**Hand-over note: orchard mowing robot with a carrying platform**

The visit was to a fruit growers' co-operative. Its members mow between and around the trees, and one driver per tractor no longer pays. They want a battery machine that mows by itself between the rows and carries crates at harvest.

**What it must do**
- Cut at least 1.7 m wide in one pass at 2 km/h, steering by satellite with the co-operative's correction service.
- Cut at any height from 60 to 120 mm, set without tools.
- Pass trunks standing up to 200 mm inside the edge of the cut. It may push on the bark with at most 100 N and leave at most 70 mm uncut beside the trunk.
- Stop on touching a person or post while mowing by itself, before anything rigid reaches them.
- Move at 3.5 km/h or more under a walking operator's radio handset.
- Carry 100 kg spread over the platform. No edge that a crate is lifted over may be higher than 0.8 m.
- Climb 10 degrees, loaded, on grass.
- Run 1.4 h on a charge. Allow 3.3 kW for thick grass, travel included. The growers' chargers suit a 50.8 V lithium pack.

**Limits**
- 2.2 m long, 2.2 m wide and 1.2 m high, for gates and low branches.
- 450 kg empty, for the members' trailers.
- Outdoors, IP44, -10 to 45 °C.
- Emergency stops to ISO 13850, on the machine and on the handset.

**Business**
- 20 machines a year.
- Works cost no more than 25,000 euros.
- We are a small farm-machinery builder. We cut, fold, weld and machine in house. Foundries, moulders, forges, coaters, electronics houses and the usual catalogues are within reach.

# The design

**What the orchard asks**

Loaded, I reckon with 500 kg. On 10 degrees that takes 4,905 N x sin 10 = 850 N, plus about a tenth of the weight for rolling on grass: 1,340 N in all. The other hard cases are a trunk inside the cut, a person in front, and humps under a low deck.

**1. Cutting wide, yet passing trunks**

A rigid 1.7 m deck would strike every trunk that stands 200 mm inside its edge. I therefore split the cut into a centre deck and a small deck on each side that gives way.
- Five 400 mm blades stand 372.5 apart across the robot, so neighbouring cuts overlap by 27.5. The cut is 4 x 372.5 + 400 = 1,890.
- In one line the blades would collide. The middle one stands 170 further back, which leaves 9.5 between the blade circles.

**2. Letting the trunk do the steering**

A powered arm with a feeler would need an actuator, a driver and sensors on each side. The cost aim rules that out, so each wing swings on a post against a spring.
- The blade sits 360 from the pivot, 20 degrees behind straight out, so a trunk pushes it backward. Over 60 degrees it moves in by 360 x (cos 20 - cos 80) = 276.
- A polyethylene ring meets the bark. It reaches 52 beyond the blade at the side, and 50 with the wing right in, so a trunk may stand 276 - 50 = 226 inside the cut. Its chamfered underside is also the wing's skid.
- The wing can tip up 30 degrees over a ridge. A sensor brakes its blade above 15.

**3. Five blades, one spindle**

Belts from a central motor would have to cross the wing's swing and float joints. Instead each blade has its own frameless motor on its shaft: 2.4 N m at 3,000 rpm, or 750 W. All five spindles are alike, which gives 100 a year of each housing, shaft and rotor hub. The housings are turned aluminium, with both bearing seats and the stator seat cut in one chucking.

**4. Setting the height, and surviving humps**

The centre deck hangs on four parallel 300 mm links and carries the wings, so one actuator sets all five blades between 50 and 150.
- Deck and wings weigh about 69 kg (estimate). 677 N x 296 mm = 200 N m, and the levers give the rod 99 mm: 2.0 kN. The actuator gives 6 kN, and its screw locks itself.
- Slots in its levers let the lowered deck ride up 90 over a hump. Two rollers ahead of the deck run 5 above the ground at the lowest cut.

**5. Driving without flattening the grass**

Two driven wheels steer by their difference in speed; two castors follow. This needs no steering gear. The castors share a beam that rocks 8 degrees each way, so all four wheels stay on the ground.

A gear motor at axle height would hang 138 above the ground (203 - 65), in front of the blades. I put it up in the body and run a duplex chain down a closed leg.
- 4.8 N m x 20 x 42/15 x 0.9 = 240 N m per wheel. Both wheels pull 2 x 240 / 0.203 = 2,360 N, against 1,340 needed.
- 3,000 rpm / 56 on a 406 tyre is 4.1 km/h.
- With 1,500 N on a wheel 136.5 outside the outer bearing, the 30 mm axle sees 205 N m and 77 MPa there, and a little more beside it, in the sprocket's keyways. Knocks of three times that, about 250 MPa, suit quenched and tempered 42CrMo4, which yields at 650 or more. In steady running the keyways' notches about double the stress, to some 160 MPa against the 300 or so that it endures.
- The leg is a folded case with a folded cover, so its two bearing bores never line up exactly. Spherical roller bearings, 64 apart, align themselves.

**6. A bumper that gives way evenly**

A bar hinged at one end would hardly move when touched near the hinge. Each of the two contact bars runs on two parallel 185 mm guide links, so it moves back alike along its whole length, by 75. A cam forces the switch contacts open after 5, which leaves 70 for stopping. The bumper's arms can lift 12 degrees on rough ground.
- The bars reach 706 from the middle. Their links carry them 19 inward as they give way, to 687, which still covers the tyres at 683. Bars ending at 657 would leave 25 of each tyre bare; beyond 745 they would strike trunks.
- The crossbar behind them runs out to 625, and a rubber buffer at 630 backs each tip. A hit on the very tip then loads each guide link about as much as the hit itself; with the last buffer at 345 it would be 4.6 times as much.
- The wheels' whole pull of 2,360 N on one tip bends the crossbar with up to 890 N m, or 320 MPa, so its tube is S355. A harder hit will bend it.

**7. Carrying crates over the electrics**

The platform is 3 mm aluminium tread plate on a welded frame of 50 and 30 mm box tube. 1,000 N spread over 1.2 x 0.95 m is 0.88 kPa. Over the longest clear span of 510 that bends the plate to 19 MPa.

The 50.8 V, 120 Ah battery lies on the floor pan between the axles. Two filtered fans blow through the body. The main power cables run along the left of the battery and signals along the right. The cables to the deck, wings and bumper leave through floor grommets and hang free.

The satellite antennas stand 1,036 apart on the guard rail, which gives a heading as well as a position.

**8. Stopping**

Stop buttons, bumper switches and the handset's stop all feed one safety relay. It has the drivers brake wheels and blades at once, and removes power after 2 s.

There is a stop button at each corner of the body. With the rear ones alone, someone in front would have to walk round a wing to reach one. The front two sit on the slanted cheeks of the nose, 500 above the ground, where no arm has to cross a tyre.

The handset's joysticks spring back to the middle when let go, and the controller then brakes the wheels.

**Making 20 a year**
- Frame, bumper, rail: sawn tube, bent for the rail, and laser-cut plate, welded in jigs.
- Decks, legs, panels: laser-cut S235, folded where needed, with the corners of decks and legs welded. A press tool would serve only 20 of each wing shell a year.
- Shafts, hubs, housings: turned from bar, with keyways or threads where they need them.
- Trunk guards: routed from 20 mm HDPE sheet, which needs no mould.
- Controller: one board of our own.
- Bought: gear motors, blade motors, drivers, actuator, battery, chain, bearings, wheels, switches, camera, receivers.

**Assembly and service**
1. Weld and coat the frame; set the rivet nuts.
2. Fit floor drivers, lift shafts, gear motors, axles and chains; close the legs.
3. Fit the castor beam, tie bar and actuator.
4. Build the spindles, wings and centre deck; hang the deck on its links.
5. Fit battery and equipment plate, then nose, bumper and panels.
6. Fit platform, rail, mast and drive wheels.

For service, 14 bolts, two antenna plugs and the ties of their leads free the rail and platform, and everything electric in the body lies open. A jack screw under each gear motor tensions its chain.

**Check against the brief**
- Cut 1.7 m: met, 1,890. Mowing by itself at 2 km/h: missed, 1 km/h until the bumper's bars have more travel. Satellite steering under leaves, and thick grass at 2 km/h: to be tested.
- Cutting height 60 to 120: met, 50 to 150, set by the actuator without tools. The wing tips hang an estimated 6 to 9 lower.
- Trunks 200 inside the cut: met, 226. Such a trunk passes the tip of a contact bar by 745 - 706 = 39; if the steering strays further, the trunk stops the robot, so the steering test under leaves must cover this. Uncut strip: met beside the trunk, 52; diagonally behind it up to 81 may stay, because the ring reaches further out at its rear corner. I must ask the growers whether their 70 holds there too. Push on the bark: to be tested; I estimate 50 N.
- Stop on touch at 2 km/h: missed in four places. In the middle the two bars leave a gap of 220, where a thin post or a leg meets the crossbar or the switches' guards first, and only the camera can warn of it. A pressure-sensitive foam bumper, deep enough to stop in, must fill it. Outside the bumper a wing, which stands 291 further out, touches first, and that does not stop the robot. For the wings a safety-rated sensor must stop it before people, but not before trunks; whether one can tell them apart is to be tested, and it may cost thousands of euros. At the tail, which swings out in turns and leads in reverse, nothing feels a touch: it needs a bumper or sensor of its own. On the bars themselves: missed too, by this sum. With 60 ms of delay the robot rolls 33, and the remaining 37 needs 0.43 g from two braked wheels that carry only part of the weight. At 1,500 N a wheel, and some 600 N that braking shifts forward onto the two, that takes a grip of 0.43 x 4,905 / 3,600 = 0.59 on the level and more downhill, so I expect a miss on grass, wet or dry. Until the bars have more travel, the controller holds the robot to 1 km/h when it mows by itself: it rolls 17 in the delay, and the remaining 53 needs 0.07 g, a grip of 0.12 on the level and 0.37 down 10 degrees. Braking tests down 10 degrees must show whether grass gives that, and set how much travel 2 km/h needs; 220 of length is free, and beyond 90 of travel the bars must reach further out too. At handset speed it does not stop within the travel, so the operator must, by letting go of the joysticks.
- Handset speed: met, 4.1 km/h against 3.5.
- Platform load: met when spread, 19 MPa where 5052-H32 yields at about 160; one heavy crate in the middle bay will make the plate sag. Lifting edge: met, 726 over the rail's couplings and 767 over the satellite antennas, under the 800 allowed.
- Slope: met for torque, 2,360 against 1,340 N. Grip isn't shown: at 1,500 N a wheel it takes 1,340 / 3,000 = 0.45, and more as the slope shifts weight to the castors. Wet grass may not give that, which is to be tested; if it doesn't, more of the weight must move onto the driven wheels.
- Run time: met on rated capacity. 3.3 kW x 1.4 h = 4.6 of 6.1 kWh. Cold running to be tested.
- Charger: met, 50.8 V pack.
- Size: met, 1,980 long, 1,994 wide and 1,042 high over the aerials, within 2,200 x 2,200 x 1,200.
- Mass: about 400 kg by estimate, to be weighed.
- IP44 and temperature range: to be tested.
- Emergency stops: fitted at all four corners and on the handset; response to be tested. Those on the machine sit 500 and 525 above the ground, under the 600 that ISO 13850 recommends, because the body ends at 620; the risk assessment must show whether that will do. If not, they must move up to the guard rail.
- Works cost: not costed; the bought parts, with the sensors still to come, and our own material and labour must be priced against the 25,000 euros. Sprung wings, like spindles and untooled sheet serve it.

**Open points**

The model that follows has none of these changes yet.
- Release waits for: foam bumper, longer travel of the bars, wing sensor, touch sensing at the tail, the costing, and the growers' answer on the uncut strip, which may change guard and wing shell.

design.py (build123d, millimetres) builds the pieces and their assembly, and ends with product, the parts list, where each made piece names the folder of its shop programs. Its other words: bodies: what moves as one, the first standing still; joins: how the copies of a body hold; joints: a tree, each at 0 in the pose drawn; stops: copies that meet at the end of a range; loops: pins that close a linkage; couples: gears, screws, belts and cables; followers: pushed along until they touch; rolls: how it runs on the floor; springs: their two ends; cables: drawn only; order: each copy with the way it comes from, and how far; show: about six seconds of the product at work; along: threaded on before the wire is fixed; carries: the load of its use; yearly: how many are made in a year; spec: the ratings, loads, sizes and flows of such a product; drives: what moves each axis; tools: tool points with their payload. Part 1 of 6:

FILE: design.py
"""Orchard mowing robot: two chain-driven wheels, two castors, a lifting centre deck and two sprung wing decks.

x runs to the right, y to the rear, z up; the origin lies on the floor under the platform's front edge.
Sections of box tube are (width, height, wall, corner radius).
"""

import math
from functools import cache

from build123d import *


CLEAR = {3: 3.4, 4: 4.5, 5: 5.5, 6: 6.6, 8: 9, 10: 11}  # clearance holes, ISO 273 medium
THREAD_PITCH = {3: 0.5, 4: 0.7, 5: 0.8, 6: 1, 8: 1.25, 10: 1.5, 12: 1.75, 16: 2, 20: 2.5}  # ISO 261 coarse
PIN_PLAY, VENT = 0.2, 4  # of a pin in welded or folded lugs; the hole that vents a closed tube
CENTRE_DEPTH = 3.5  # of the 60 degree centre holes of shafts
SEAT_PRESS, SHAFT_PRESS, BUSH_PRESS, RUBBER_PRESS = 0.015, 0.01, 0.045, 0.3  # interference of ball bearings in M7 seats and on k5 shafts, of bushes, and of seals and caps
ALLOY_PRESS = 0.04  # of C4 bearings in aluminium, which still grips them at 80 degrees C
RING_SLIP = 0.02  # play in a bearing's inner ring that is slid on and clamped
RIVET_HOLE = {4: 6, 5: 7, 6: 9, 8: 11}  # for rivet nuts
RIVET_NUTS = {"Rivet nut M4": (4, 8.7), "Rivet nut M5": (5, 9.8), "Rivet nut M6": (6, 11.2), "Rivet nut M8": (8, 12.9), "Long rivet nut M5": (5, 10.8), "Long rivet nut M6": (6, 12.2)}  # thread, length as set
WELD_NUTS = {6: (8, 0.75, 11, 5), 8: (10.5, 0.9, 14, 6.5)}  # DIN 929: hole for the collar, the collar's height, flats, whole height
HARD_WASHER = (10.5, 28, 4)  # DIN 6340, the seat of each overhung pin's shoulder

# Body and platform
HALF_WIDTH, PLATFORM_LENGTH, PLATFORM_Z = 475, 1200, 620
PANEL_T, PANEL_Z = 2, 400
TREAD_T, LUG, LUG_H, LUG_PITCH = 3, (20, 3), 1.2, 40  # the tread pattern is embossed
NOSE_Y, NOSE_HALF, NOSE_SLOPE, NOSE_GAP = -150, 340, 25, 2
LIP_HALF, LIP_Z, LIP_SCREW_Z, LIP_SCREW_PITCH = 303, 509, 521, 134
BAND_Z, BAND_TOP, NOTCH_Z, BAND_BOLT = 430, 545, 450, (321, 516)
CHIN_BOLT_X, CHIN_BOLT_Z = (80, 255, 325), 421
NOSE_FRAME_T = 4
NOSE_SCREWS = [(428 - 42 * k, 29 + 41 * k) for k in range(3)]  # across, and down the slope
NOSE_TONGUE = (20, 105)  # half width and length of the nose frame's tongue under the middle screw
FACET = math.degrees(math.atan2(-NOSE_Y, HALF_WIDTH - NOSE_HALF))
SIDE_SCREW_Y, SIDE_SCREW_LOW_Y, SIDE_SCREW_LOW_Z = (180, 460, 740, 1020), (380, 770, 1160), 428
REAR_SCREW_X, REAR_SCREW_LOW_X = (60, 420), (130, 310)

# Frame
LADDER_TUBE, TOP_TUBE = (50, 50, 3, 6), (30, 30, 3, 5)
LADDER_Z, RAIL_X, FLOOR_T = 410, 365, 2.5
LADDER_MID, LADDER_TOP, FLOOR_Z = LADDER_Z + 25, LADDER_Z + 50, LADDER_Z - FLOOR_T
FRAME_FRONT, FRAME_REAR = NOSE_Y + PANEL_T + NOSE_FRAME_T, PLATFORM_LENGTH - PANEL_T
CROSS_Y = (FRAME_FRONT + 25, 320, 800, FRAME_REAR - 25)
CROSS_HALF = RAIL_X - 25
TOP_X, TOP_Z = HALF_WIDTH - PANEL_T - 15, PLATFORM_Z - TREAD_T - 15
TOP_BAR_Y = (PANEL_T + 15, 295, 835, FRAME_REAR - 15)
FLOOR_NOTCH_Y, FLOOR_LIP_Y, FLOOR_LIP = (4, 260), 335, 30  # the legs pass through the notches
FLOOR_GROMMETS = {"camera": (42, -75), "actuator": (-310, 122), "left switch": (-170, -62), "right switch": (170, -62), "left wing": (-430, 640), "right wing": (430, 640),
                  "left blade": (-62, 255), "middle blade": (23, 255), "right blade": (108, 255)}
GROMMET = (25, 17, 28, 1.5)  # hole, bore, flange and its thickness
LEAD_GROMMET, AERIAL_GROMMET = (13, 10, 9), (12, 9, 5)  # sleeves: hole, bore and length

# Guard rail, mast and sensors
RAIL_D, RAIL_WALL, RAIL_BEND, RAIL_Z, RAIL_FRONT, RAIL_JOINT = 20, 2, 30, 712, -5, 640
POST_T, POST_W, POST_FOOT, POST_PITCH, REAR_POST_X = 4, 35, 32, 280, (125, 365)
COUPLING = (27, 3.4, 40)  # diameter, wall, length
ANTENNA_AT, ANTENNA_D, ANTENNA_H, ANTENNA_HOLES, SHELF_T = (518, 30), 38, 42, 28, 3  # helical satellite antennas, above all metal but the mast
GLAND_Z = 572
MAST_X, MAST_D, MAST_WALL, MAST_Z, MAST_TOP = -343, 27, 2, 557, 896
MAST_FOOT, MAST_BOLTS, MAST_HOLE_Z = (90, 60, 10), 64, MAST_TOP - 24  # the aerials' leads enter by a hole under the shelf
BEACON_D, BEACON_H, BEACON_SHELF_T, BEACON_CIRCLE, AERIAL_X, AERIAL_H = 104, 104, 6, 76, (-62, 88), 140
BEACON_RIBS, LAMP_RIBS = 16, 8
BRACKET_T = 3
CAMERA, CAMERA_Y, CAMERA_TOP, CAMERA_BOLTS = (48, 38, 38), -176, 429, ((-24, 446), (24, 446), (0, 468))
INDICATOR, INDICATOR_Y = (22, 17), (-14, 2)
HANDSET_AT, HANDSET_TURN, HANDSET = (180, 1005), -16, (90, 190, 72)
HANDSET_KNOB, HANDSET_KNOB_X, HANDSET_KNOB_Z = (18, 10), -25, (32, 58)

# Legs and wheels
TYRE_D, TYRE_W, TRACK, AXLE_Y = 406, 165, 1200, 13
AXLE_Z = TYRE_D / 2
TYRE_CROWN, TYRE_SHOULDER, TYRE_LUG, TYRE_PITCHES = 100, 72, 8, 28
RIM_D, RIM_W, RIM_T, WHEEL_CIRCLE = 178, 127, 4, 110  # 7 x 5 inch rim, four M10
LEG_X, LEG_OUT, LEG_SEAM, LEG_HALF, LEG_LEAN, LEG_REAR = RAIL_X + 25, 471, 422, 108, 30, 313
CASE_T, CASE_DEPTH, COVER_T, COVER_PLAY, COVER_BOLT_X = 5, 72, 3, 1.5, 449
COVER_TOP = 450  # above it the pinion and the gear motor's bolts lie open behind the side panel
COVER_BOLTS = ((150, 37), (210, -20), (210, 45), (330, 25), (330, 190))  # facet, and place along it
MOTOR_Z, MOTOR_SIDE, REDUCER_PILOT, REDUCER_CIRCLE, MOTOR_EAR_Z = 528, 130, 80, 130, 605
CHAIN_TAKE_UP, JACK_X, JACK_L = (-2, 14), 378, 80  # a screw lifts the gear motor: enough for 2 % of wear, or to take out two links
REDUCER_L, MOTOR_L, BRAKE_L, ENCODER_L, OUTPUT_D = 100, 150, 45, 25, 25
PITCH, ROLLER, TOOTH_W, STRAND_PITCH, PINION_TEETH, WHEEL_TEETH, CHAIN_LINKS = 12.7, 8.51, 7, 13.92, 15, 42, 88  # ISO 606 08B-2
REDUCTION, MOTOR_TORQUE, MOTOR_RPM = 20, 4.8, 3000
AXLE_D, AXLE_BEARING, AXLE_SEAL, COLLAR = 30, (30, 62, 25), (35, 52, 7), (37, 3)  # sealed spherical roller bearings, which align themselves
CUP_FLANGE, CUP_PILOT, CUP_BODY, CUP_CIRCLE, CUP_SHOULDER = (116, 10), (74, 17), (76, 18), 98, 8
HUB_X, HUB_D, HUB_FLANGE, HUB_PILOT = 520, 48, (136, 12), (58, 6)
INNER_BEARING_X, OUTER_BEARING_X = LEG_X + CASE_T - CUP_SHOULDER, LEG_OUT - COVER_T + CUP_SHOULDER - AXLE_BEARING[2]
SPROCKET_X = INNER_BEARING_X + AXLE_BEARING[2] + COLLAR[1]
SLEEVE_X, RIM_X = OUTER_BEARING_X + AXLE_BEARING[2], (TRACK - RIM_T) / 2
NUT_X, PINION_L, PINION_KEY = RIM_X + HUB_PILOT[1], 38, 32
KEYS = {8: (7, 4, 3.3), 6: (6, 3.5, 2.8)}  # DIN 6885 by width: height, depth in the shaft, depth in the hub
AXLE_KEYS = (((SPROCKET_X + OUTER_BEARING_X) / 2, 32), (562, 70))  # middle and length; the sprocket has two keys, the hub one

# Castors
CASTOR_X, CASTOR_Y, CASTOR_TRAIL, CASTOR_D, CASTOR_W, CASTOR_HUB = 350, 1350, 70, 260, 85, 75
BEAM_Z, BEAM_ROCK, TAIL_X, TAIL_L, BEAM_LUG_T = 345, 8, 65, 222, 8
BEAM_SLEEVE, BEAM_BUSH = (32, 99), (20, 23, 21.5, 30, 1.5)  # bush: bore, seat, length, flange and its thickness
HEAD_D, HEAD_L, HEAD_BORE, HEAD_SEAT, HEAD_FLAT, TAPER = 70, 106, 38, 25, 24.5, (25, 47, 15)  # 32005
CASTOR_SEAL = (32, 47, 7)
CROWN_Z, CROWN_T, CHEEK_T, FORK_GAP = 277, 10, 6, 107
BUFFER_H, BEAM_BUFFER, SWING_BUFFER = 30, (30, 20), (40, 23)  # diameter, and length of the M8 stud

# Mowing decks
BLADE_D, BLADE_W, BLADE_T, BLADE_BOLTS, BLADE_EDGE, BLADE_BEVEL = 400, 50, 4, 48, 90, 30
SAIL_ENDS, SAIL_W, SAIL_ANGLE, SAIL_RADIUS = (110, 185), 28, 25, 12  # the turned-up trailing edge, which lifts the grass and throws it out
SHELL_Z, SHELL_T, SHELL_DEPTH, SHELL_R = 210, 3, 67, 210
WING_X, WING_Y = 745, 630
DECK_Y, MIDDLE_STAGGER = 400, 170  # three blades, so that the cuts overlap those of the wings
SIDE_BLADE_X = WING_X / 2
WING_FACETS = [(0, SHELL_R, 90), (45, 265, 90), (90, SHELL_R, 90), (145, SHELL_R, 90), (182, SHELL_R, 90), (220, SHELL_R, 90), (270, 160, 45), (320, 215, 90)]
WING_ARM, WING_ANGLE, WING_SWING, WING_FLOAT = 360, 20, 60, 30
PAD_T, POST_BASE, POST_SPIGOT = 6, (44, 3), (30, 5)
BRACE_Y, SPINE_WEB = 630, 40  # a brace between the spines, as high as their webs, carries the wings' weight across the deck
KNUCKLE_Z, KNUCKLE_W, KNUCKLE_H, KNUCKLE_STEP, KNUCKLE_NOSE, KNUCKLE_LOW = 220, 64, 54, 50, 92, 32
NOSE_REBATE = (10, 4)  # length and depth; its edge on the knuckle's nose trips the tilt sensor
FLOAT_U, FLOAT_Z, FLOAT_BUSH = 52, 18, (12, 18, 12, 24, 3)
ARM_T, ARM_INSIDE, ARM_END, ARM_SEAT, ARM_STOP_U, ARM_SPRING_U = 4, 71, 295, 170, (110, 95), 150
TILT_SENSOR, TILT_SENSOR_AT, SENSOR_TAB, SENSOR_REACH = (12, 35), (96, 18, 21), (24, 4), 16  # it loses the knuckle's nose when the wing tips up 15 degrees
STOP_BLOCK, STOP_Z = (44, 42, 12), 22
SPRING_POST_AT, SPRING_POST_D, SPRING_BOSS_L, PAD_TONGUE_R = (500, 255), 20, 46, 17
WING_WIRE = 4.5  # of the wing springs, whose hooks lie on post and boss
GUARD_R, GUARD_T, GUARD_ARC, GUARD_BOLT_R, GUARD_TAB = (206, 250), 20, (-105, 110), 230, (40, 8)
GUARD_LOBE, GUARD_CHAMFER, GUARD_SINK = (70, 70, 182), 8, (20, 10)  # the guard covers the shell's corner, and is the skid that the wing rides on
GUARD_TABS = (WING_FACETS[7], WING_FACETS[0], WING_FACETS[2])
BLADE_DRIVER, WING_DRIVER_AT, HOOD_L, HOOD_T = (200, 70, 30), (15, 135), 196, 2
ROLLER_AT, ROLLER_D, ROLLER_W, ROLLER_ARM_T = (285, 140, 145), 80, 38, 6
CURTAIN, CURTAIN_Z, CURTAIN_BOLT_X, STRIP = (480, 75, 3), 178, (-200, 0, 200), (25, 3)
DISCHARGE_W, DISCHARGE_Z = 440, 193  # two openings in the rear skirt, each behind a curtain

# Blade spindle, measured from the top of its shell
SPINDLE_BEARING, SPACER_L, CIRCLIP = (25, 52, 15), 14, (55, 2, 2.15)  # 6205-2RS; DIN 472 groove, ring, slot
HOUSING_D, HOUSING_H, HOUSING_FLOOR, BOSS_D, BOSS_L, LIP_D, LIP_T, HOUSING_CIRCLE = 104, 58, 12, 72, 42, 44, 3, 94
STATOR_D, STATOR_BORE, STACK, WINDING, STATOR_Z, ROTOR_D, ROTOR_BORE = 85, 63, 23, 5.5, 19, 61.8, 51
CAP_T, CAP_SPIGOT, LEAD_Z = 5, 2, 49.5
CARRIER_D, CARRIER_T, BLADE_Z, BLADE_PILOT = 70, 12, -60, 20
ROTOR_SEAT, ROTOR_WEB, ROTOR_KEY = 20, 30, (17, 14)
LOWER_BEARING_Z = LIP_T - BOSS_L
BEARING_STACK = 2 * SPINDLE_BEARING[2] + SPACER_L
STACK_TOP = LOWER_BEARING_Z + BEARING_STACK

# Deck lift
LIFT_Y, LIFT_SHAFT, LIFT_LINK, LIFT_DROP, LIFT_TRAVEL = (40, 400), (35, 770), 300, 51, 100
LIFT_JOURNAL = (25, 45)  # diameter and length of the shafts' ends in the pillow blocks
BLOCK_H, BLOCK_BOLTS, BLOCK_FOOT, BLOCK_RING, BLOCK_PAD = 36.5, 105, 15, (33.7, -21, 13), (150, 44, 12)  # UCP205
LIFT_Z = FLOOR_Z - BLOCK_PAD[2] - BLOCK_H
SPINE_X, SPINE_T, LINK_T, LINK_BUSH = 150, 6, 8, (12, 14, 9, 20, 1)
LEVER, LEVER_ANGLE, LEVER_T, ACTUATOR_X, TIE_X = 100, -60, 6, -300, 275
ACTUATOR_EYE, ACTUATOR_SHUT = (305, 368), 225
ACTUATOR_LEVER_T, ACTUATOR_LEVER_GAP, DECK_RIDE = 4, 31, 90  # two slotted levers, which let the lowered deck ride up over a hump
SPINE_STOP = 34  # the spines reach so far behind their front pins, and meet the rear shaft if the ground lifts the raised deck

BUMPER_PIVOT, BUMPER_SLOPE, BUMPER_LIFT, BUMPER_TAIL, BUMPER_STOP = (228, -88, 332), 15, 12, 80, 62
ARM_TUBE, BAR_TUBE, CROSSBAR_TUBE = (50, 30, 2.5, 4), (30, 45, 2.5, 4), (30, 40, 2.5, 4)
HANGER_Y, HANGER_T, HANGER_INSIDE, HANGER_DEPTH = -115, 4, 51, 98
GUSSET = (50, 44, 6)  # over each cheek of the hangers
CROSSBAR_Y, CROSSBAR_HALF, BAR_Y, BAR_Z, BAR_CAP_T = -300, 625, -415, 250, 2
BAR_START, BAR_BEND, BAR_TIP, BAR_SWEEP = 112, 655, 50, 35  # the tips cover the tyres even when the bars are pushed in
LINK_X, LINK_LEAN, LINK_FLAT, LINK_SPACER = (111, 342), 14, (30, 4), (16, 3.5)  # the links are fast to the bar; their rear bolts stand just behind the crossbar
SLIDE_PAD, SOLE_T, GUIDE_LUG_T = (30, 22, 2), 12, 15
GUIDE_LINK, GUIDE_PIVOTS, GUIDE_EYE, RETURN_PIN = 185, (120, 200), 15, 30  # two links lie across the way of travel, so that each bar gives way backward
BAR_BUFFER, BAR_BUFFER_X = (25, 12, 6, 10), (270, 630)  # diameter, stud's length and thread, height
TAB_T, TAB_HOLE = 4, 8
CABLE_GUARD, CABLE_GUARD_X = (126, 24, 3), 243
CARRY_SPRING_TOP, CARRY_SPRING_FOOT = 468, (316, -294, 17)
SWITCH, SWITCH_X, SWITCH_Z, SWITCH_SCREWS = (30, 30, 54), 67, 240, (241, 259)
PLUNGER_D, PLUNGER_OUT, CAM_RISE, CAM_RAMP = 8, 12, 4, 30  # the bar's first 7 press the plunger in, which forces the contacts open at 5
SWITCH_GUARD, SWITCH_GUARD_X = (36, 32), 42

# Electrics: boxes are (length, width, height), and stand at (x, y, turn)
BATTERY, BATTERY_Y, BATTERY_PAD_T, STRAP_X, STRAP_W, STRAP_T, STRAP_BOLT = (600, 400, 170), 560, 5, 200, 40, 3, 235
CHOCK_L, CHOCK_PLAY = 100, 2
PLATE_HALF, PLATE_FRONT, PLATE_T, PLATE_BOLT_X = 345, 778, 3, 310
EAR, EAR_T = 14, 3  # fixing ears at both ends of each box
UNITS = {
    "Wheel driver": ((150, 110, 48), "floor", [(-225, 40, 180), (225, 40, 0)]),
    "Deck driver": (BLADE_DRIVER, "floor", [(x, 35, 270) for x in (-85, 0, 85)]),
    "Lift driver": ((70, 50, 30), "floor", [(-225, 122, 0)]),
    "Busbar block": ((160, 44, 50), "ladder", [(0, CROSS_Y[1], 0)]),
    "Main fuse": ((90, 36, 40), "plate", [(-100, 930, 90)]),
    "Contactor": ((66, 56, 70), "plate", [(-235, 1060, 0)]),
    "Converter": ((130, 90, 40), "plate", [(-235, 900, 0)]),
    "Computer": ((170, 120, 55), "plate", [(225, 1065, 0)]),
    "Safety relay": ((130, 60, 60), "plate", [(250, 885, 0)]),
    "Satellite receiver": ((90, 60, 35), "plate", [(25, 1090, 0)]),
    "Radio receiver": ((90, 55, 35), "plate", [(25, 1005, 0)]),
}
SOCKET_L = 12
SOCKETS = {  # the keyed sockets of each box: (x, y) on its top, or (x, y, z) on a side; then the diameter of its cable
    "Wheel driver": {"supply": ((-15, 0), 16), "motor": ((15, 0), 14), "encoder": ((-62, 0), 6), "brake": ((-42, 0), 5)},
    "Deck driver": {"supply": ((-100, -23, 17), 10), "motor": ((-100, 23, 17), 10), "sensor": ((-100, -10, 23), 4)},
    "Lift driver": {"supply": ((15, 0), 6), "motor": ((-15, 0), 6)},
    "Busbar block": {"plus": ((-50, 10), 11), "minus": ((-20, -10), 11), "lift": ((15, -10), 6), "relay": ((40, -10), 6), "bus": ((55, 8), 7), "left wing": ((-80, 13, 30), 10), "right wing": ((80, 13, 30), 10),
                     "left wheel": ((-58, -22, 25), 16), "right wheel": ((58, -22, 25), 16), **{blade: ((x, -22, 25), 10) for blade, x in (("left blade", -30), ("middle blade", 0), ("right blade", 30))}},
    "Main fuse": {"in": ((-30, 0), 11), "out": ((30, 0), 11)},
    "Contactor": {"in": ((33, 16, 52), 11), "out": ((-33, 16, 52), 11), "tap": ((18, -14), 4), "coil": ((-18, 14), 5)},
    "Converter": {"plus": ((-45, 25), 4), "minus": ((-45, -25), 4), "board": ((45, 30), 5), "computer": ((45, 10), 5), "relay": ((45, -30), 5), "left fan": ((-10, 30), 4), "right fan": ((15, 30), 4)},
    "Computer": {"supply": ((-65, -40), 5), "board": ((-65, -15), 5), "receiver": ((-65, 15), 5), "aerial": ((-65, 45), 3), "camera": ((70, -40), 5)},
    "Safety relay": {"supply": ((-55, -14), 5), "board": ((-33, -14), 5), "block": ((-11, -14), 6), "front stops": ((11, -14), 5), "left switch": ((33, -14), 5), "right switch": ((55, -14), 5),
                     "coil": ((-55, 14), 5), "radio": ((-33, 14), 5), "reset": ((-11, 14), 5), "override": ((11, 14), 5), "left stop": ((33, 20), 5), "right stop": ((55, 14), 5)},
    "Satellite receiver": {"computer": ((30, -12), 5), "left": ((-25, -15), 5), "right": ((0, -15), 5)},
    "Radio receiver": {"board": ((0, -12), 5), "stop": ((30, 0), 5), "aerial": ((-30, 10), 3)},
    "Battery": {"plus": ((-100, 200, 145), 11), "minus": ((-150, 200, 125), 11), "tap": ((-280, 200, 150), 4), "charge": ((-40, 200, 150), 8), "bus": ((10, 200, 105), 5)},
}
BOARD_PLUGS = {"supply": (-40, 1), "computer": (-14, 1), "radio": (14, 1), "beacon": (40, 1), "battery": (-20, -1), "drives": (17, -1), "relay": (40, -1)}  # along the rear or front edge
BOARD, BOARD_AT, BOARD_HOLES, STANDOFF = (120, 90, 1.6), (75, 880), (110, 80), 10
BOARD_HOOD, BOARD_HOOD_T = (136, 100, 45), 1.5
REAR_Z, STOP_X, FRONT_STOP_Z, ISOLATOR_X, SOCKET_X = 525, 425, 500, -100, 100
PANEL_UNIT, PANEL_UNIT_FLANGE, PANEL_UNIT_SCREWS = (46, 45), (76, 3), 62  # isolator and charge socket
RESET_X, OVERRIDE_X, RELEASE_X = -25, 25, 325
REAR_GROMMET = (-315, 510)
FAN, FAN_BORE, FAN_HOLES, FAN_X = (120, 25), 114, 105, 215  # two fans blow filtered air in at the rear, past battery, motors and drivers
FILTER, OUTLET_AT = (124, 10), (225, 205)  # it leaves through the floor


# ---------------------------------------------------------------- Helpers

X, Y, Z = Vector(1, 0, 0), Vector(0, 1, 0), Vector(0, 0, 1)
UPWARD, DOWNWARD = (Align.CENTER, Align.CENTER, Align.MIN), (Align.CENTER, Align.CENTER, Align.MAX)
FLIP = Rot(180, 0, 0)


def sin(degrees):
    return math.sin(math.radians(degrees))


def cos(degrees):
    return math.cos(math.radians(degrees))


def tan(degrees):
    return math.tan(math.radians(degrees))


def polar(radius, degrees):
    return Vector(radius * cos(degrees), radius * sin(degrees))


def spot(point, z=Z, x=None):
    """A place with its z axis, and its x axis if that matters, pointing as given."""
    return Plane(point, x_dir=x or (Y if abs(Vector(z).X) > 0.9 else X), z_dir=z).location


def other_side(place, own=Plane.XZ):
    """The mirror image of a place across the robot, for a piece that is symmetric about its own plane (or mirrored in it)."""
    def image(point):
        point = Vector(point) - own.z_dir * (2 * (Vector(point) - own.origin).dot(own.z_dir))
        x, y, z = (place * Pos(point)).position
        return Vector(-x, y, z)

    origin = image((0, 0, 0))
    return Plane(origin, x_dir=image(X) - origin, z_dir=image(Z) - origin).location


def both(*places, own=Plane.XZ):
    """The places of the left side, then those of the right side as given."""
    return [other_side(place, own) for place in places] + list(places)


def both_plates(thickness, *places):
    return both(*places, own=Plane.XY.offset(thickness / 2))


def on(frames, *places):
    """The same places on each of several frames."""
    return [frame * place for frame in frames for place in places]


def circle_of(diameter, count, start=45, z=0):
    return [Pos(polar(diameter / 2, start + k * 360 / count) + Z * z) for k in range(count)]


def drill(place, screws, diameter, depth):
    """Holes under the heads of screws, in the piece that is being built and will stand at place."""
    with Locations(*[place.inverse() * screw for screw in screws]):
        Cylinder(diameter / 2, depth, align=DOWNWARD, mode=Mode.SUBTRACT)


def rod(diameter, low, high, mode=Mode.ADD):
    with Locations((0, 0, low)):
        Cylinder(diameter / 2, high - low, align=UPWARD, mode=mode)


def hexagon(flats, low, high, mode=Mode.ADD):
    with BuildSketch(Plane.XY.offset(low)) as sketch:
        RegularPolygon(flats / 2, 6, major_radius=False)
    extrude(sketch.sketch, amount=high - low, mode=mode)


def block(x, y, z, radius=0, mode=Mode.ADD):
    """A box between the given ends in x, y and z, with its upright corners rounded."""
    with BuildSketch(Plane.XY.offset(z[0])) as sketch:
        with Locations((sum(x) / 2, sum(y) / 2)):
            Rectangle(x[1] - x[0], y[1] - y[0])
        if radius:
            fillet(sketch.vertices(), radius)
    extrude(sketch.sketch, amount=z[1] - z[0], mode=mode)


def span(size):
    return -size / 2, size / 2


def shape(*corners):
    with BuildSketch() as sketch:
        with BuildLine():
            Polyline(*corners, close=True)
        make_face()
    face = sketch.face()
    return face if face.normal_at().Z > 0 else -face


def symmetric(*corners):
    """The outline through these corners and their mirror images across x = 0."""
    return shape(*corners, *[(-x, y) for x, y in reversed(corners) if x])


def rounded_outline(*circles):
    """The outline stretched round circles (x, y, radius), which are given anticlockwise."""
    tangents = []
    for (x0, y0, r0), (x1, y1, r1) in zip(circles, circles[1:] + circles[:1]):
        way = Vector(x1 - x0, y1 - y0)
        out = way.normalized().rotate(Axis.Z, -math.degrees(math.acos((r0 - r1) / way.length)))
        tangents.append((Vector(x0, y0) + out * r0, Vector(x1, y1) + out * r1))
    with BuildSketch() as sketch:
        with BuildLine():
            for (start, end), (following, _) in zip(tangents, tangents[1:] + tangents[:1]):
                Line(start, end)
                if (following - end).length > 1e-6:
                    TangentArc(end, following, tangent=end - start)
        make_face()
    return sketch.face()


def lathe_section(*profiles):
    """The half section through corners (diameter, z), ready to revolve about z."""
    return Plane.XZ * shape(*[(d / 2, z) for profile in profiles for d, z in profile])


def turned(*profiles, mode=Mode.ADD):
    revolve(lathe_section(*profiles), axis=Axis.Z, mode=mode)


def ring(bore, diameter, low, high, edge=0.5):
    """The section of a ring with broken edges: its outside upward, then its bore downward."""
    outside = [(diameter - 2 * edge, low), (diameter, low + edge), (diameter, high - edge), (diameter - 2 * edge, high)]
    return outside, [(bore + 2 * edge, high), (bore, high - edge), (bore, low + edge), (bore + 2 * edge, low)]


def box_section(section, z=0):
    width, height, wall, radius = section
    with BuildSketch(Plane.XY.offset(z)) as sketch:
        RectangleRounded(width, height, radius)
        RectangleRounded(width - 2 * wall, height - 2 * wall, radius - wall, mode=Mode.SUBTRACT)
    return sketch.sketch


def ring_section(diameter, wall):
    with BuildSketch() as sketch:
        Circle(diameter / 2)
        Circle(diameter / 2 - wall, mode=Mode.SUBTRACT)
    return sketch.sketch


def mitre(z, angle, keep, across=X):
    """Saws the tube that is being built at z; the cut rises toward across."""
    split(bisect_by=Plane((0, 0, z), z_dir=Z - across * tan(angle)), keep=keep)


def folded(start, end, angle, t, radius=None):
    """Where a flange begins that is folded from the edge start-end of a sheet between z = 0 and t, on a radius of t unless one is given.

    The flange lies to the left of the edge; a positive angle folds it up. x runs along the edge, y away from the bend.
    """
    height = t + (radius or t) if angle > 0 else -(radius or t)
    return spot(start, Z, Vector(end) - Vector(start)) * Pos(0, 0, height) * Rot(angle, 0, 0) * Pos(0, 0, -height)


def flange(start, end, angle, t, outline, frame=Location(), radius=None):
    """A bend and its flange: outline is the flange's length, or its shape as it lies in folded()."""
    length, place = (Vector(end) - Vector(start)).length, frame * folded(start, end, angle, t, radius)
    if not isinstance(outline, Face):
        outline = shape((0, 0), (length, 0), (length, outline), (0, outline))
    hinge = Axis((0, 0, t + (radius or t) if angle > 0 else -(radius or t)), X if angle < 0 else -X)
    with BuildPart() as fold:
        extrude(outline, amount=t, dir=Z)
        revolve(Plane.XZ * shape((0, 0), (length, 0), (length, t), (0, t)), axis=hinge, revolution_arc=abs(angle))
    return fold.part.moved(place)


def crossing(a, b):
    """Where two lines meet, each given by the direction of its normal and its distance from the origin."""
    return Vector(a[1] * sin(b[0]) - b[1] * sin(a[0]), b[1] * cos(a[0]) - a[1] * cos(b[0])) / sin(b[0] - a[0])


def tray(facets, depth, t, gap=0.5):
    """A sheet with its edges folded up to depth. Facets, anticlockwise: (direction, distance of the crease, fold angle or 0)."""
    # Neighbouring flanges are welded through over their whole depth; the root gap is drawn without its bead
    roots = [(way, crease - 2 * t * tan(fold / 2)) for way, crease, fold in facets]
    tips = [(way, crease + (depth * cos(fold) - t) / sin(fold)) if fold else None for way, crease, fold in facets]
    corners = [crossing(roots[k - 1], roots[k]) for k in range(len(facets))]
    with BuildPart() as pan:
        extrude(shape(*corners), amount=t)
        for k, (way, crease, fold) in enumerate(facets):
            if not fold:
                continue
            after, along = (k + 1) % len(facets), polar(1, way - 90)
            start = corners[after] + along * (gap if tips[after] else 2 * t)
            end = corners[k] - along * (gap if tips[k - 1] else 2 * t)
            length, height = (end - start).length, (depth - t * cos(fold)) / sin(fold) - 2 * t * tan(fold / 2)
            first = (crossing(tips[k], tips[after]) - start).dot(along) + gap if tips[after] else 0
            last = (crossing(tips[k - 1], tips[k]) - start).dot(along) - gap if tips[k - 1] else length
            left = first if fold == facets[after][2] else 0
            right = last if fold == facets[k - 1][2] else length
            add(flange(start, end, fold, t, shape((left, 0), (right, 0), (last, height), (first, height))))
    return pan.part


def embossed(blank, lugs):
    """The blank with a tread lug raised at each place of its underside."""
    with BuildPart() as lug:
        with BuildSketch():
            Rectangle(LUG[0] + 2 * LUG_H, LUG[1] + 2 * LUG_H)
        extrude(amount=LUG_H, taper=45)
    root, *hood = lug.faces().sort_by(Axis.Z)
    places, faces = [*lugs, *on(lugs, Pos(0, 0, TREAD_T))], []
    planes = [Plane(place) for place in places]
    for face in blank.faces():
        middle, normal = face.center(), face.normal_at()
        here = [place for place, plane in zip(places, planes) if abs(plane.z_dir.dot(normal)) > 0.9999 and abs((plane.origin - middle).dot(normal)) < 0.01]
        if here and face.geom_type == GeomType.PLANE:
            faces.append(Face(face.outer_wire(), [*face.inner_wires(), *[root.outer_wire().moved(place) for place in here]]))
            faces += [side.moved(place) for place in here for side in hood]
        else:
            faces.append(face)
    return Solid(Shell(faces))


def lug_grid(columns, rows, fits):
    """Lugs in a chequer of half pitches, each row turned square to the last, wherever one fits."""
    grid = [Location((i * LUG_PITCH / 2, j * LUG_PITCH / 2), 45 if j % 2 else -45) for j in rows for i in columns if (i + j) % 2 == 0]
    return [lug for lug in grid if fits(lug.position)]


def keyseat(width, length, middle, diameter, turn=0):
    """A keyway with round ends in the shaft that is being built, turned from its +x side."""
    with BuildSketch(Plane(key_place(width, middle, diameter, turn))) as slot:
        SlotOverall(length, width)
    extrude(slot.sketch, amount=KEYS[width][0], mode=Mode.SUBTRACT)


def keyway(width, diameter, count=1):
    """Keyways right through the hub that is being built, the first on its +x side."""
    with PolarLocations(0, count):
        Box(diameter / 2 + KEYS[width][2], width, 400, align=(Align.MIN, Align.CENTER, Align.CENTER), mode=Mode.SUBTRACT)


def key_place(width, middle, diameter, turn=0):
    return Rot(0, 0, turn) * spot((diameter / 2 - KEYS[width][1], 0, middle), X, Z)


def tap(place, screws, d, depth):
    """Blind threads under screws that stand on the piece's face, each with the drill's run-out and point."""
    core, drilled = round(d - THREAD_PITCH[d] + 0.01, 1), depth + 3 * THREAD_PITCH[d]
    with BuildPart() as tool:
        turned([(0, 0), (d, 0), (d, -depth), (core, -depth), (core, -drilled), (0, -drilled - core / 2 / tan(59))])
    add([tool.part.moved(place.inverse() * screw) for screw in screws], mode=Mode.SUBTRACT)

# ---------------------------------------------------------------- Where each copy stands; left copies come before right ones

AT = {}


def place_of(copy):
    name, number = copy.rsplit("-", 1)
    return AT[name][int(number) - 1]


# Frame
RAIL_START = FRAME_FRONT + 25 * tan(FACET)
AT["Side rail"] = both(spot((RAIL_X, RAIL_START, LADDER_MID), Y))
for name, y in zip(("Front cross member", "Busbar cross member", "Battery cross member", "Rear cross member"), CROSS_Y):
    AT[name] = [spot((-CROSS_HALF, y, LADDER_MID), X)]
AT["Top rail"] = [spot((-TOP_X, FRAME_REAR, TOP_Z), -Y, -X), spot((TOP_X, PANEL_T, TOP_Z), Y, X)]
AT["Top bar"] = [spot((15 - TOP_X, y, TOP_Z), X) for y in TOP_BAR_Y[:3]]
AT["Rear top bar"] = [spot((15 - TOP_X, TOP_BAR_Y[3], TOP_Z), X)]
AT["Upright"] = both(*[Pos(RAIL_X, y, LADDER_TOP) for y in TOP_BAR_Y[2:]])
AT["Floor pan"] = [Pos(0, 0, FLOOR_Z)]
AT["Floor grommet"] = [Pos(x, y, FLOOR_Z) for x, y in FLOOR_GROMMETS.values()]
AT["Bearing pad"] = both(*[spot((RAIL_X, y, FLOOR_Z), -Z, Y) for y in LIFT_Y])
AT["Actuator lug"] = [spot((ACTUATOR_X - LEVER_T / 2, *ACTUATOR_EYE), X)]
BEAM_LUG_Y = BEAM_SLEEVE[1] / 2 + BEAM_BUSH[4] + 0.5
AT["Tail tube"] = both(spot((TAIL_X, FRAME_REAR, LADDER_MID), Y))
AT["Tail plug"] = both(spot((TAIL_X, FRAME_REAR + TAIL_L, LADDER_MID), Y))
AT["Beam lug"] = [spot((0, y, BEAM_Z), -Y) for y in (CASTOR_Y - BEAM_LUG_Y, CASTOR_Y + BEAM_LUG_Y + BEAM_LUG_T)]

# Panels
NOSE = Pos(0, -NOSE_GAP, PLATFORM_Z) * Rot(NOSE_SLOPE, 0, 0)  # the outer face of the nose plate, from its upper edge
NOSE_FLAT = (-NOSE_GAP - NOSE_Y + TREAD_T) / cos(NOSE_SLOPE) - 2 * TREAD_T * tan(45 - NOSE_SLOPE / 2)
AT["Nose plate"] = [NOSE * Pos(0, 0, -TREAD_T)]
AT["Nose band"] = [spot((0, NOSE_Y + PANEL_T, 0), -Y)]
AT["Nose frame"] = [spot((0, FRAME_FRONT, 0), -Y)]
AT["Platform"] = [spot((0, PLATFORM_LENGTH / 2, PLATFORM_Z - TREAD_T), Z, Y)]
AT["Side panel"] = both_plates(PANEL_T, spot((HALF_WIDTH - PANEL_T, 0, 0), X))
AT["Rear panel"] = [spot((0, PLATFORM_LENGTH, 0), -Y)]
AT["Nose screw, thread lock"] = both(*[NOSE * Pos(x, -down) for x, down in NOSE_SCREWS]) + [NOSE * Pos(0, -NOSE_SCREWS[1][1])]
AT["Lip screw, thread lock"] = both(*[spot((k * LIP_SCREW_PITCH, NOSE_Y - TREAD_T, LIP_SCREW_Z), -Y) for k in (1, 2)])
AT["Lip bolt"] = [spot((0, NOSE_Y - TREAD_T, LIP_SCREW_Z), -Y)]
AT["Band bolt"] = both(spot((BAND_BOLT[0], NOSE_Y, BAND_BOLT[1]), -Y))
AT["Chin bolt"] = both(*[spot((x, NOSE_Y + PANEL_T, CHIN_BOLT_Z), -Y) for x in CHIN_BOLT_X])
AT["Side screw, thread lock"] = both(*[spot((HALF_WIDTH, y, TOP_Z), X) for y in SIDE_SCREW_Y]) + both(*[spot((HALF_WIDTH, y, SIDE_SCREW_LOW_Z), X) for y in SIDE_SCREW_LOW_Y])
AT["Rear screw, thread lock"] = both(*[spot((x, PLATFORM_LENGTH, TOP_Z), Y) for x in REAR_SCREW_X]) + both(*[spot((x, PLATFORM_LENGTH, LADDER_MID), Y) for x in REAR_SCREW_LOW_X])
AT["Rear grommet"] = [spot((REAR_GROMMET[0], FRAME_REAR, REAR_GROMMET[1]), Y)]

# Guard rail, mast and sensors
RAIL_HALF, RAIL_REAR = HALF_WIDTH - POST_T / 2, PLATFORM_LENGTH - POST_T / 2
AT["Front rail"] = [Pos(0, RAIL_JOINT, RAIL_Z)]
AT["Rear rail"] = [Pos(0, RAIL_JOINT, RAIL_Z) * Rot(0, 0, 180)]
AT["Rail coupling"] = both(spot((RAIL_HALF, RAIL_JOINT - COUPLING[2] / 2, RAIL_Z), Y))
SIDE_POSTS = [spot((TOP_X, PLATFORM_LENGTH / 2 + k * POST_PITCH, PLATFORM_Z), Z, -Y) for k in range(-2, 3)]
AT["Rail post"] = both(*SIDE_POSTS, *[Pos(x, TOP_BAR_Y[3], PLATFORM_Z) for x in REAR_POST_X], own=Plane.YZ)
AT["Post bolt"] = on(AT["Rail post"], Pos(0, 0, POST_T))
AT["Antenna shelf"] = both(Pos(*ANTENNA_AT, RAIL_Z + RAIL_D / 2))
AT["Satellite antenna"] = on(AT["Antenna shelf"], Pos(0, 0, SHELF_T))
ANTENNA_FIXING = circle_of(ANTENNA_HOLES, 2, 90)
AT["Antenna screw"] = on(on(AT["Antenna shelf"], *ANTENNA_FIXING), FLIP)
AT["Cable gland"] = both(spot((HALF_WIDTH, ANTENNA_AT[1], GLAND_Z), X))
AT["Gland nut"] = on(AT["Cable gland"], Pos(0, 0, -PANEL_T) * FLIP)
MAST_Y = PLATFORM_LENGTH + MAST_FOOT[2] + MAST_D / 2
AT["Mast"] = AT["Mast grommet"] = [Pos(MAST_X, MAST_Y, MAST_Z)]
AT["Aerial grommet"] = [spot((MAST_X, MAST_Y + MAST_D / 2, MAST_HOLE_Z), Y)]
AT["Mast foot"] = [spot((MAST_X, PLATFORM_LENGTH + MAST_FOOT[2], MAST_Z + MAST_FOOT[1] / 2), -Y)]
AT["Mast bolt"] = [spot((MAST_X + side * MAST_BOLTS / 2, PLATFORM_LENGTH + MAST_FOOT[2], TOP_Z), Y) for side in (-1, 1)]
AT["Beacon shelf"] = [Pos(MAST_X, MAST_Y, MAST_TOP)]
AT["Beacon base"] = AT["Beacon lens"] = on(AT["Beacon shelf"], Pos(0, 0, BEACON_SHELF_T))
BEACON_FIXING = circle_of(BEACON_CIRCLE, 3, 90)
AT["Beacon screw, thread lock"] = on(on(AT["Beacon shelf"], *BEACON_FIXING), FLIP)
AT["Whip aerial"] = on(AT["Beacon base"], *[Pos(x, 0) for x in AERIAL_X])
AT["Camera bracket"] = AT["Camera"] = AT["Camera window"] = AT["Camera indicator"] = AT["Camera lamp"] = [Pos(0, CAMERA_Y, CAMERA_TOP)]
CAMERA_FIXING = [Pos(side * 18, -8) for side in (-1, 1)]
AT["Camera screw, thread lock"] = on(on(AT["Camera"], *CAMERA_FIXING), Pos(0, 0, BRACKET_T))
AT["Camera bolt"] = [spot((x, NOSE_Y - BRACKET_T, z), -Y) for x, z in CAMERA_BOLTS]
for name in ("Handset case", "Handset top", "Handset stop", "Handset strap"):
    AT[name] = [Location((*HANDSET_AT, PLATFORM_Z + LUG_H), HANDSET_TURN)]
AT["Handset knob"] = on(AT["Handset case"], *[spot((HANDSET_KNOB_X, -HANDSET[1] / 2, z), -Y) for z in HANDSET_KNOB_Z])  # reset and override

# Legs: the chain's length sets the distance from the axle to the gear motor
PINION_R, WHEEL_R = (PITCH / 2 / sin(180 / teeth) for teeth in (PINION_TEETH, WHEEL_TEETH))
CENTRES = CHAIN_LINKS * PITCH / 3
for _ in range(8):
    CHAIN_SPREAD = math.degrees(math.asin((WHEEL_R - PINION_R) / CENTRES))
    CHAIN_RUN = (CHAIN_LINKS - PINION_TEETH * (0.5 - CHAIN_SPREAD / 180) - WHEEL_TEETH * (0.5 + CHAIN_SPREAD / 180)) / 2
    CENTRES = CHAIN_RUN * PITCH / cos(CHAIN_SPREAD)
MOTOR_Y = AXLE_Y + math.sqrt(CENTRES**2 - (MOTOR_Z - AXLE_Z) ** 2)
CHAIN = spot((0, MOTOR_Y, MOTOR_Z), X, Vector(0, AXLE_Y - MOTOR_Y, AXLE_Z - MOTOR_Z))
PINION = CHAIN * Rot(0, 0, 90 + CHAIN_SPREAD)
AXLE = CHAIN * Pos(CENTRES, 0) * Rot(0, 0, 90 + CHAIN_SPREAD - (math.ceil(CHAIN_RUN) - CHAIN_RUN) * 360 / WHEEL_TEETH)
LEG, GEAR_MOTOR = spot((0, AXLE_Y, AXLE_Z), X), spot((LEG_X, MOTOR_Y, MOTOR_Z), X)


def along(frame, x):
    """Left and right places on an axis across the robot, x from the middle."""
    return both(frame * Pos(0, 0, x))


LEG_CASES = both(LEG * Pos(0, 0, LEG_X), own=Plane.YZ)
LEG_COVERS = both(LEG * Pos(0, 0, LEG_OUT) * Rot(0, 180, 0), own=Plane.YZ)
AT["Left leg case"], AT["Right leg case"] = LEG_CASES[:1], LEG_CASES[1:]
AT["Left leg cover"], AT["Right leg cover"] = LEG_COVERS[:1], LEG_COVERS[1:]
AT["Cover bolt"] = both(*[LEG * Rot(0, 0, way) * spot((LEG_HALF, offset, COVER_BOLT_X), X) for way, offset in COVER_BOLTS], own=Plane.YZ)
AT["Cover shim"] = on(AT["Cover bolt"], Pos(0, 0, -COVER_T - COVER_PLAY))  # peeled to the gap that folding and coating leave
AT["Cover nut"] = on(AT["Cover bolt"], Location((0, 0, -COVER_T - COVER_PLAY - CASE_T), 30) * FLIP)
INNER_CUP, OUTER_CUP = LEG * Pos(0, 0, LEG_X + CASE_T) * FLIP, LEG * Pos(0, 0, LEG_OUT - COVER_T)
AT["Bearing cup"] = both(INNER_CUP, OUTER_CUP)
AT["Cup bolt"] = both(*on([INNER_CUP], *circle_of(CUP_CIRCLE, 4, z=CASE_T)), *on([OUTER_CUP], *circle_of(CUP_CIRCLE, 4, z=COVER_T)))
AT["Axle bearing outer ring"] = AT["Axle bearing inner ring"] = both(LEG * Pos(0, 0, INNER_BEARING_X), LEG * Pos(0, 0, OUTER_BEARING_X))
AT["Sealing cap"] = both(INNER_CUP * Pos(0, 0, CUP_PILOT[1] - 1) * FLIP)
AT["Axle seal"] = both(OUTER_CUP * Pos(0, 0, CUP_PILOT[1] - 1) * FLIP)
AT["Axle"] = along(AXLE, INNER_BEARING_X)
AT["Sprocket key"] = both(*[AXLE * key_place(8, AXLE_KEYS[0][0], AXLE_D, turn) for turn in (0, 180)])
AT["Hub key"] = both(AXLE * key_place(8, AXLE_KEYS[1][0], AXLE_D))
AT["Axle sprocket"] = along(AXLE, SPROCKET_X)
AT["Seal sleeve"] = along(AXLE, SLEEVE_X)
AT["Wheel hub"] = along(AXLE, HUB_X)
AT["Axle washer"], AT["Axle nut"] = along(AXLE, NUT_X), along(AXLE, NUT_X + 3)
AT["Rim"] = along(AXLE, TRACK / 2)
AT["Tyre"] = both(spot((TRACK / 2, AXLE_Y, AXLE_Z), X, -Z), own=Plane.XY)
AT["Wheel bolt"] = both(*on([AXLE], *circle_of(WHEEL_CIRCLE, 4, z=RIM_X + RIM_T)))
for name in ("Reducer", "Wheel motor", "Wheel motor rotor", "Wheel brake", "Wheel encoder"):
    AT[name] = both(GEAR_MOTOR)
AT["Reducer shaft"] = along(PINION, LEG_X)
AT["Reducer bolt"] = both(*on([GEAR_MOTOR], *circle_of(REDUCER_CIRCLE, 4, z=CASE_T)))
AT["Pinion"] = along(PINION, SPROCKET_X)
AT["Pinion key"] = both(PINION * key_place(8, SPROCKET_X + PINION_L / 2 - 0.5, OUTPUT_D))
AT["Pinion washer"], AT["Pinion bolt"] = along(PINION, SPROCKET_X + PINION_L), along(PINION, SPROCKET_X + PINION_L + 2)
AT["Chain"] = both(CHAIN * Pos(0, 0, SPROCKET_X + (TOOTH_W + STRAND_PITCH) / 2), own=Plane.XY)
AT["Jack screw"] = both(spot((JACK_X, MOTOR_Y, MOTOR_Z - MOTOR_SIDE / 2 - JACK_L), -Z))
AT["Jack nut"] = both(spot((JACK_X, MOTOR_Y, FLOOR_Z), -Z))
AT["Jack lock nut"] = on(AT["Jack nut"], Pos(0, 0, WELD_NUTS[8][3] - WELD_NUTS[8][1]))

# Castors
BEAM_HALF, HEAD_Z, CASTOR_AXLE_Z = CASTOR_X - HEAD_FLAT, BEAM_Z - HEAD_L / 2, CASTOR_D / 2
BEAM_BUFFER_X = (LADDER_Z - BEAM_Z - (25 + BUFFER_H) * cos(BEAM_ROCK)) / sin(BEAM_ROCK) - BEAM_BUFFER[0] / 2
BEAM, CASTORS = spot((0, CASTOR_Y, BEAM_Z), Y), [Pos(side * CASTOR_X, CASTOR_Y) for side in (-1, 1)]
CASTOR_AXLES = on(CASTORS, spot((0, CASTOR_TRAIL, CASTOR_AXLE_Z), X))
AT["Castor beam"] = [spot((-BEAM_HALF, CASTOR_Y, BEAM_Z), X)]
AT["Beam sleeve"] = [BEAM * Pos(0, 0, -BEAM_SLEEVE[1] / 2)]
AT["Beam bush"] = on([BEAM, BEAM * FLIP], Pos(0, 0, BEAM_SLEEVE[1] / 2))
AT["Beam pin"], AT["Beam nut"] = [BEAM * Pos(0, 0, -60)], [BEAM * Pos(0, 0, -60) * FLIP]
AT["Beam buffer"] = both(Pos(BEAM_BUFFER_X, CASTOR_Y, BEAM_Z + 25))
AT["Castor head"] = both(spot((CASTOR_X, CASTOR_Y, HEAD_Z), Z, -X))
AT["Castor bearing cup"] = AT["Castor bearing cone"] = on(CASTORS, Pos(0, 0, HEAD_Z + HEAD_SEAT) * FLIP, Pos(0, 0, HEAD_Z + HEAD_L - HEAD_SEAT))
STEM_SHOULDER, STEM_NUT_Z = HEAD_Z + HEAD_SEAT - TAPER[2], HEAD_Z + HEAD_L - HEAD_SEAT + TAPER[2]
AT["Castor stem"] = AT["Fork crown"] = on(CASTORS, Pos(0, 0, CROWN_Z))
AT["Stem washer"], AT["Stem nut"] = on(CASTORS, Pos(0, 0, STEM_NUT_Z)), on(CASTORS, Pos(0, 0, STEM_NUT_Z + 3))
AT["Dust cap"] = on(CASTORS, Pos(0, 0, HEAD_Z + HEAD_L))
AT["Castor seal"] = on(CASTORS, Pos(0, 0, HEAD_Z + 1))
AT["Fork cheek"] = on(CASTOR_AXLES, Pos(0, 0, -FORK_GAP / 2 - CHEEK_T), Pos(0, 0, FORK_GAP / 2))
AT["Castor tyre"] = AT["Castor rim"] = AT["Castor wheel bearings"] = CASTOR_AXLES
WHEEL_SPACER_L = (FORK_GAP - CASTOR_HUB - 0.6) / 2  # end play for the welded fork
AT["Wheel spacer"] = on(CASTOR_AXLES, Pos(0, 0, -CASTOR_HUB / 2 - WHEEL_SPACER_L), Pos(0, 0, CASTOR_HUB / 2))
AT["Castor axle"], AT["Castor axle nut"] = on(CASTOR_AXLES, Pos(0, 0, -60)), on(CASTOR_AXLES, Pos(0, 0, -60) * FLIP)

# Deck lift, at its highest
LINK_HIGH, LINK_LOW, LINK_RIDING = (math.degrees(math.asin((LIFT_DROP + drop) / LIFT_LINK)) for drop in (0, LIFT_TRAVEL, LIFT_TRAVEL - DECK_RIDE))
LIFT_AXES = [spot((0, y, LIFT_Z), X) for y in LIFT_Y]
DECK_PINS = on(LIFT_AXES, Pos(polar(LIFT_LINK, -LINK_HIGH)))
LEVER_PINS = on(LIFT_AXES, Pos(polar(LEVER, LEVER_ANGLE)))
LINK_IN = SPINE_X + SPINE_T + HARD_WASHER[2] + LINK_BUSH[4]
AT["Lift shaft"] = on(LIFT_AXES, Pos(0, 0, -LIFT_SHAFT[1] / 2))
AT["Lift link"] = on(on(LIFT_AXES, Rot(0, 0, -LINK_HIGH)), Pos(0, 0, -LINK_IN - LINK_T), Pos(0, 0, LINK_IN))
AT["Lift lever"] = on(LIFT_AXES, Rot(0, 0, LEVER_ANGLE) * Pos(0, 0, TIE_X - LEVER_T))
AT["Actuator lever"] = [LIFT_AXES[0] * Rot(0, 0, LEVER_ANGLE) * Pos(0, 0, ACTUATOR_X + x) for x in (-ACTUATOR_LEVER_GAP / 2 - ACTUATOR_LEVER_T, ACTUATOR_LEVER_GAP / 2)]
AT["Tie bar"] = [LEVER_PINS[0] * Pos(0, 0, TIE_X + HARD_WASHER[2] + LINK_BUSH[4])]
AT["Link washer"] = [place for pin in DECK_PINS for place in along(pin, SPINE_X + SPINE_T)] + on(LEVER_PINS, Pos(0, 0, TIE_X))
AT["Link pin"] = on(AT["Link washer"], Pos(0, 0, HARD_WASHER[2]))
AT["Link bush"] = on(AT["Link pin"], Pos(0, 0, LINK_BUSH[4]) * FLIP)
AT["Link nut"] = on(AT["Link washer"], Pos(0, 0, -SPINE_T) * FLIP)
AT["Pillow block"] = AT["Pillow block ring"] = [place for y in LIFT_Y for place in both(spot((RAIL_X, y, LIFT_Z + BLOCK_H), -Z, Y), own=Plane.YZ)]
GRUB = spot((0, BLOCK_RING[1] + 4, BLOCK_H + LIFT_JOURNAL[0] / 2 + 6))
AT["Grub screw"] = on(AT["Pillow block"], GRUB)
AT["Block bolt"] = on(AT["Pillow block"], *[Pos(side * BLOCK_BOLTS / 2, 0, BLOCK_FOOT) for side in (-1, 1)])
EYE, ROD_END = Vector(ACTUATOR_X, *ACTUATOR_EYE), LEVER_PINS[0].position + X * ACTUATOR_X
ROD_WAY = (ROD_END - EYE).normalized()
ROD_STROKE = ((LIFT_AXES[0] * Pos(polar(LEVER, LEVER_ANGLE + LINK_HIGH - LINK_LOW))).position + X * ACTUATOR_X - EYE).length - (ROD_END - EYE).length
AT["Lift actuator"] = AT["Lift actuator motor"] = [spot(EYE, ROD_WAY, ROD_WAY.cross(X))]
AT["Lift actuator rod"] = [spot(ROD_END, ROD_WAY, ROD_WAY.cross(X))]

AT["Actuator pin"], AT["Rod pin"] = [spot(EYE - X * 15, X)], [spot(ROD_END - X * 20, X)]
AT["Actuator nut"] = on(AT["Actuator pin"] + AT["Rod pin"], FLIP)

# Centre deck and wings
SKIRT_Y, PAD_Z = DECK_Y - SHELL_R, SHELL_Z + PAD_T
WING_PIVOT = Vector(WING_X, WING_Y) - polar(WING_ARM, WING_ANGLE)
WING = Pos(WING_X, WING_Y, SHELL_Z)
AT["Deck shell"] = [spot((0, DECK_Y, SHELL_Z), -Z, -X)]
AT["Deck spine"] = both_plates(SPINE_T, spot((SPINE_X, 0, SHELL_Z), X))
AT["Deck brace"] = [spot((0, BRACE_Y + SPINE_T, SHELL_Z), -Y)]
AT["Pivot pad"] = both_plates(PAD_T, Pos(WING_PIVOT + Z * SHELL_Z))
AT["Spring post"] = both(Pos(*SPRING_POST_AT, PAD_Z))
ROLLER_AXIS, ROLLER_ARM_X = spot((0, *ROLLER_AT[1:]), X), ROLLER_AT[0] + 20 + HARD_WASHER[2]
AT["Roller arm"] = both_plates(ROLLER_ARM_T, ROLLER_AXIS * Pos(0, 0, ROLLER_ARM_X))
AT["Scalp roller"] = along(ROLLER_AXIS, ROLLER_AT[0])
AT["Roller washer"] = on(along(ROLLER_AXIS, ROLLER_ARM_X), FLIP)
AT["Roller pin"] = on(AT["Roller washer"], Pos(0, 0, HARD_WASHER[2]))
AT["Roller nut"] = along(ROLLER_AXIS, ROLLER_ARM_X + ROLLER_ARM_T)
STAGGER = math.degrees(math.atan2(SIDE_BLADE_X, MIDDLE_STAGGER))
DECK_SIDE, DECK_REAR = [(way, SHELL_R + SIDE_BLADE_X * cos(way), 90) for way in (-45, 0, 32, STAGGER)], (90, SHELL_R + MIDDLE_STAGGER, 90)
DISCHARGE = (crossing(*DECK_SIDE[2:]) + crossing(DECK_SIDE[3], DECK_REAR)) / 2 + Vector(0, DECK_Y, DISCHARGE_Z)
AT["Debris curtain"] = [spot((0, SKIRT_Y, CURTAIN_Z), -Y), *both(spot(DISCHARGE, polar(1, STAGGER), polar(1, STAGGER + 90)), own=Plane.YZ)]
AT["Curtain strip"] = on(AT["Debris curtain"], Pos(0, 0, CURTAIN[2]))
AT["Curtain bolt"] = on(AT["Curtain strip"], *[Pos(x, 0, STRIP[1]) for x in CURTAIN_BOLT_X])
KNUCKLE = Location(WING_PIVOT + Z * KNUCKLE_Z, WING_ANGLE)
ARM_TOP = KNUCKLE_Z + KNUCKLE_LOW + ARM_T
AT["Wing post"] = both(Pos(WING_PIVOT + Z * PAD_Z))
AT["Wing knuckle"] = both(KNUCKLE)
AT["Knuckle bearing outer ring"] = AT["Knuckle bearing inner ring"] = on(AT["Wing knuckle"], Pos(0, 0, LIP_T), Pos(0, 0, LIP_T + SPINDLE_BEARING[2] + SPACER_L))
AT["Knuckle washer"] = on(AT["Wing knuckle"], Pos(0, 0, LIP_T + BEARING_STACK))
AT["Knuckle bolt"] = on(AT["Knuckle washer"], Pos(0, 0, 2.5))
FLOAT = KNUCKLE * spot((FLOAT_U, 0, FLOAT_Z), Y)
AT["Float bush"] = both(*on([FLOAT, FLOAT * FLIP], Pos(0, 0, KNUCKLE_W / 2)))
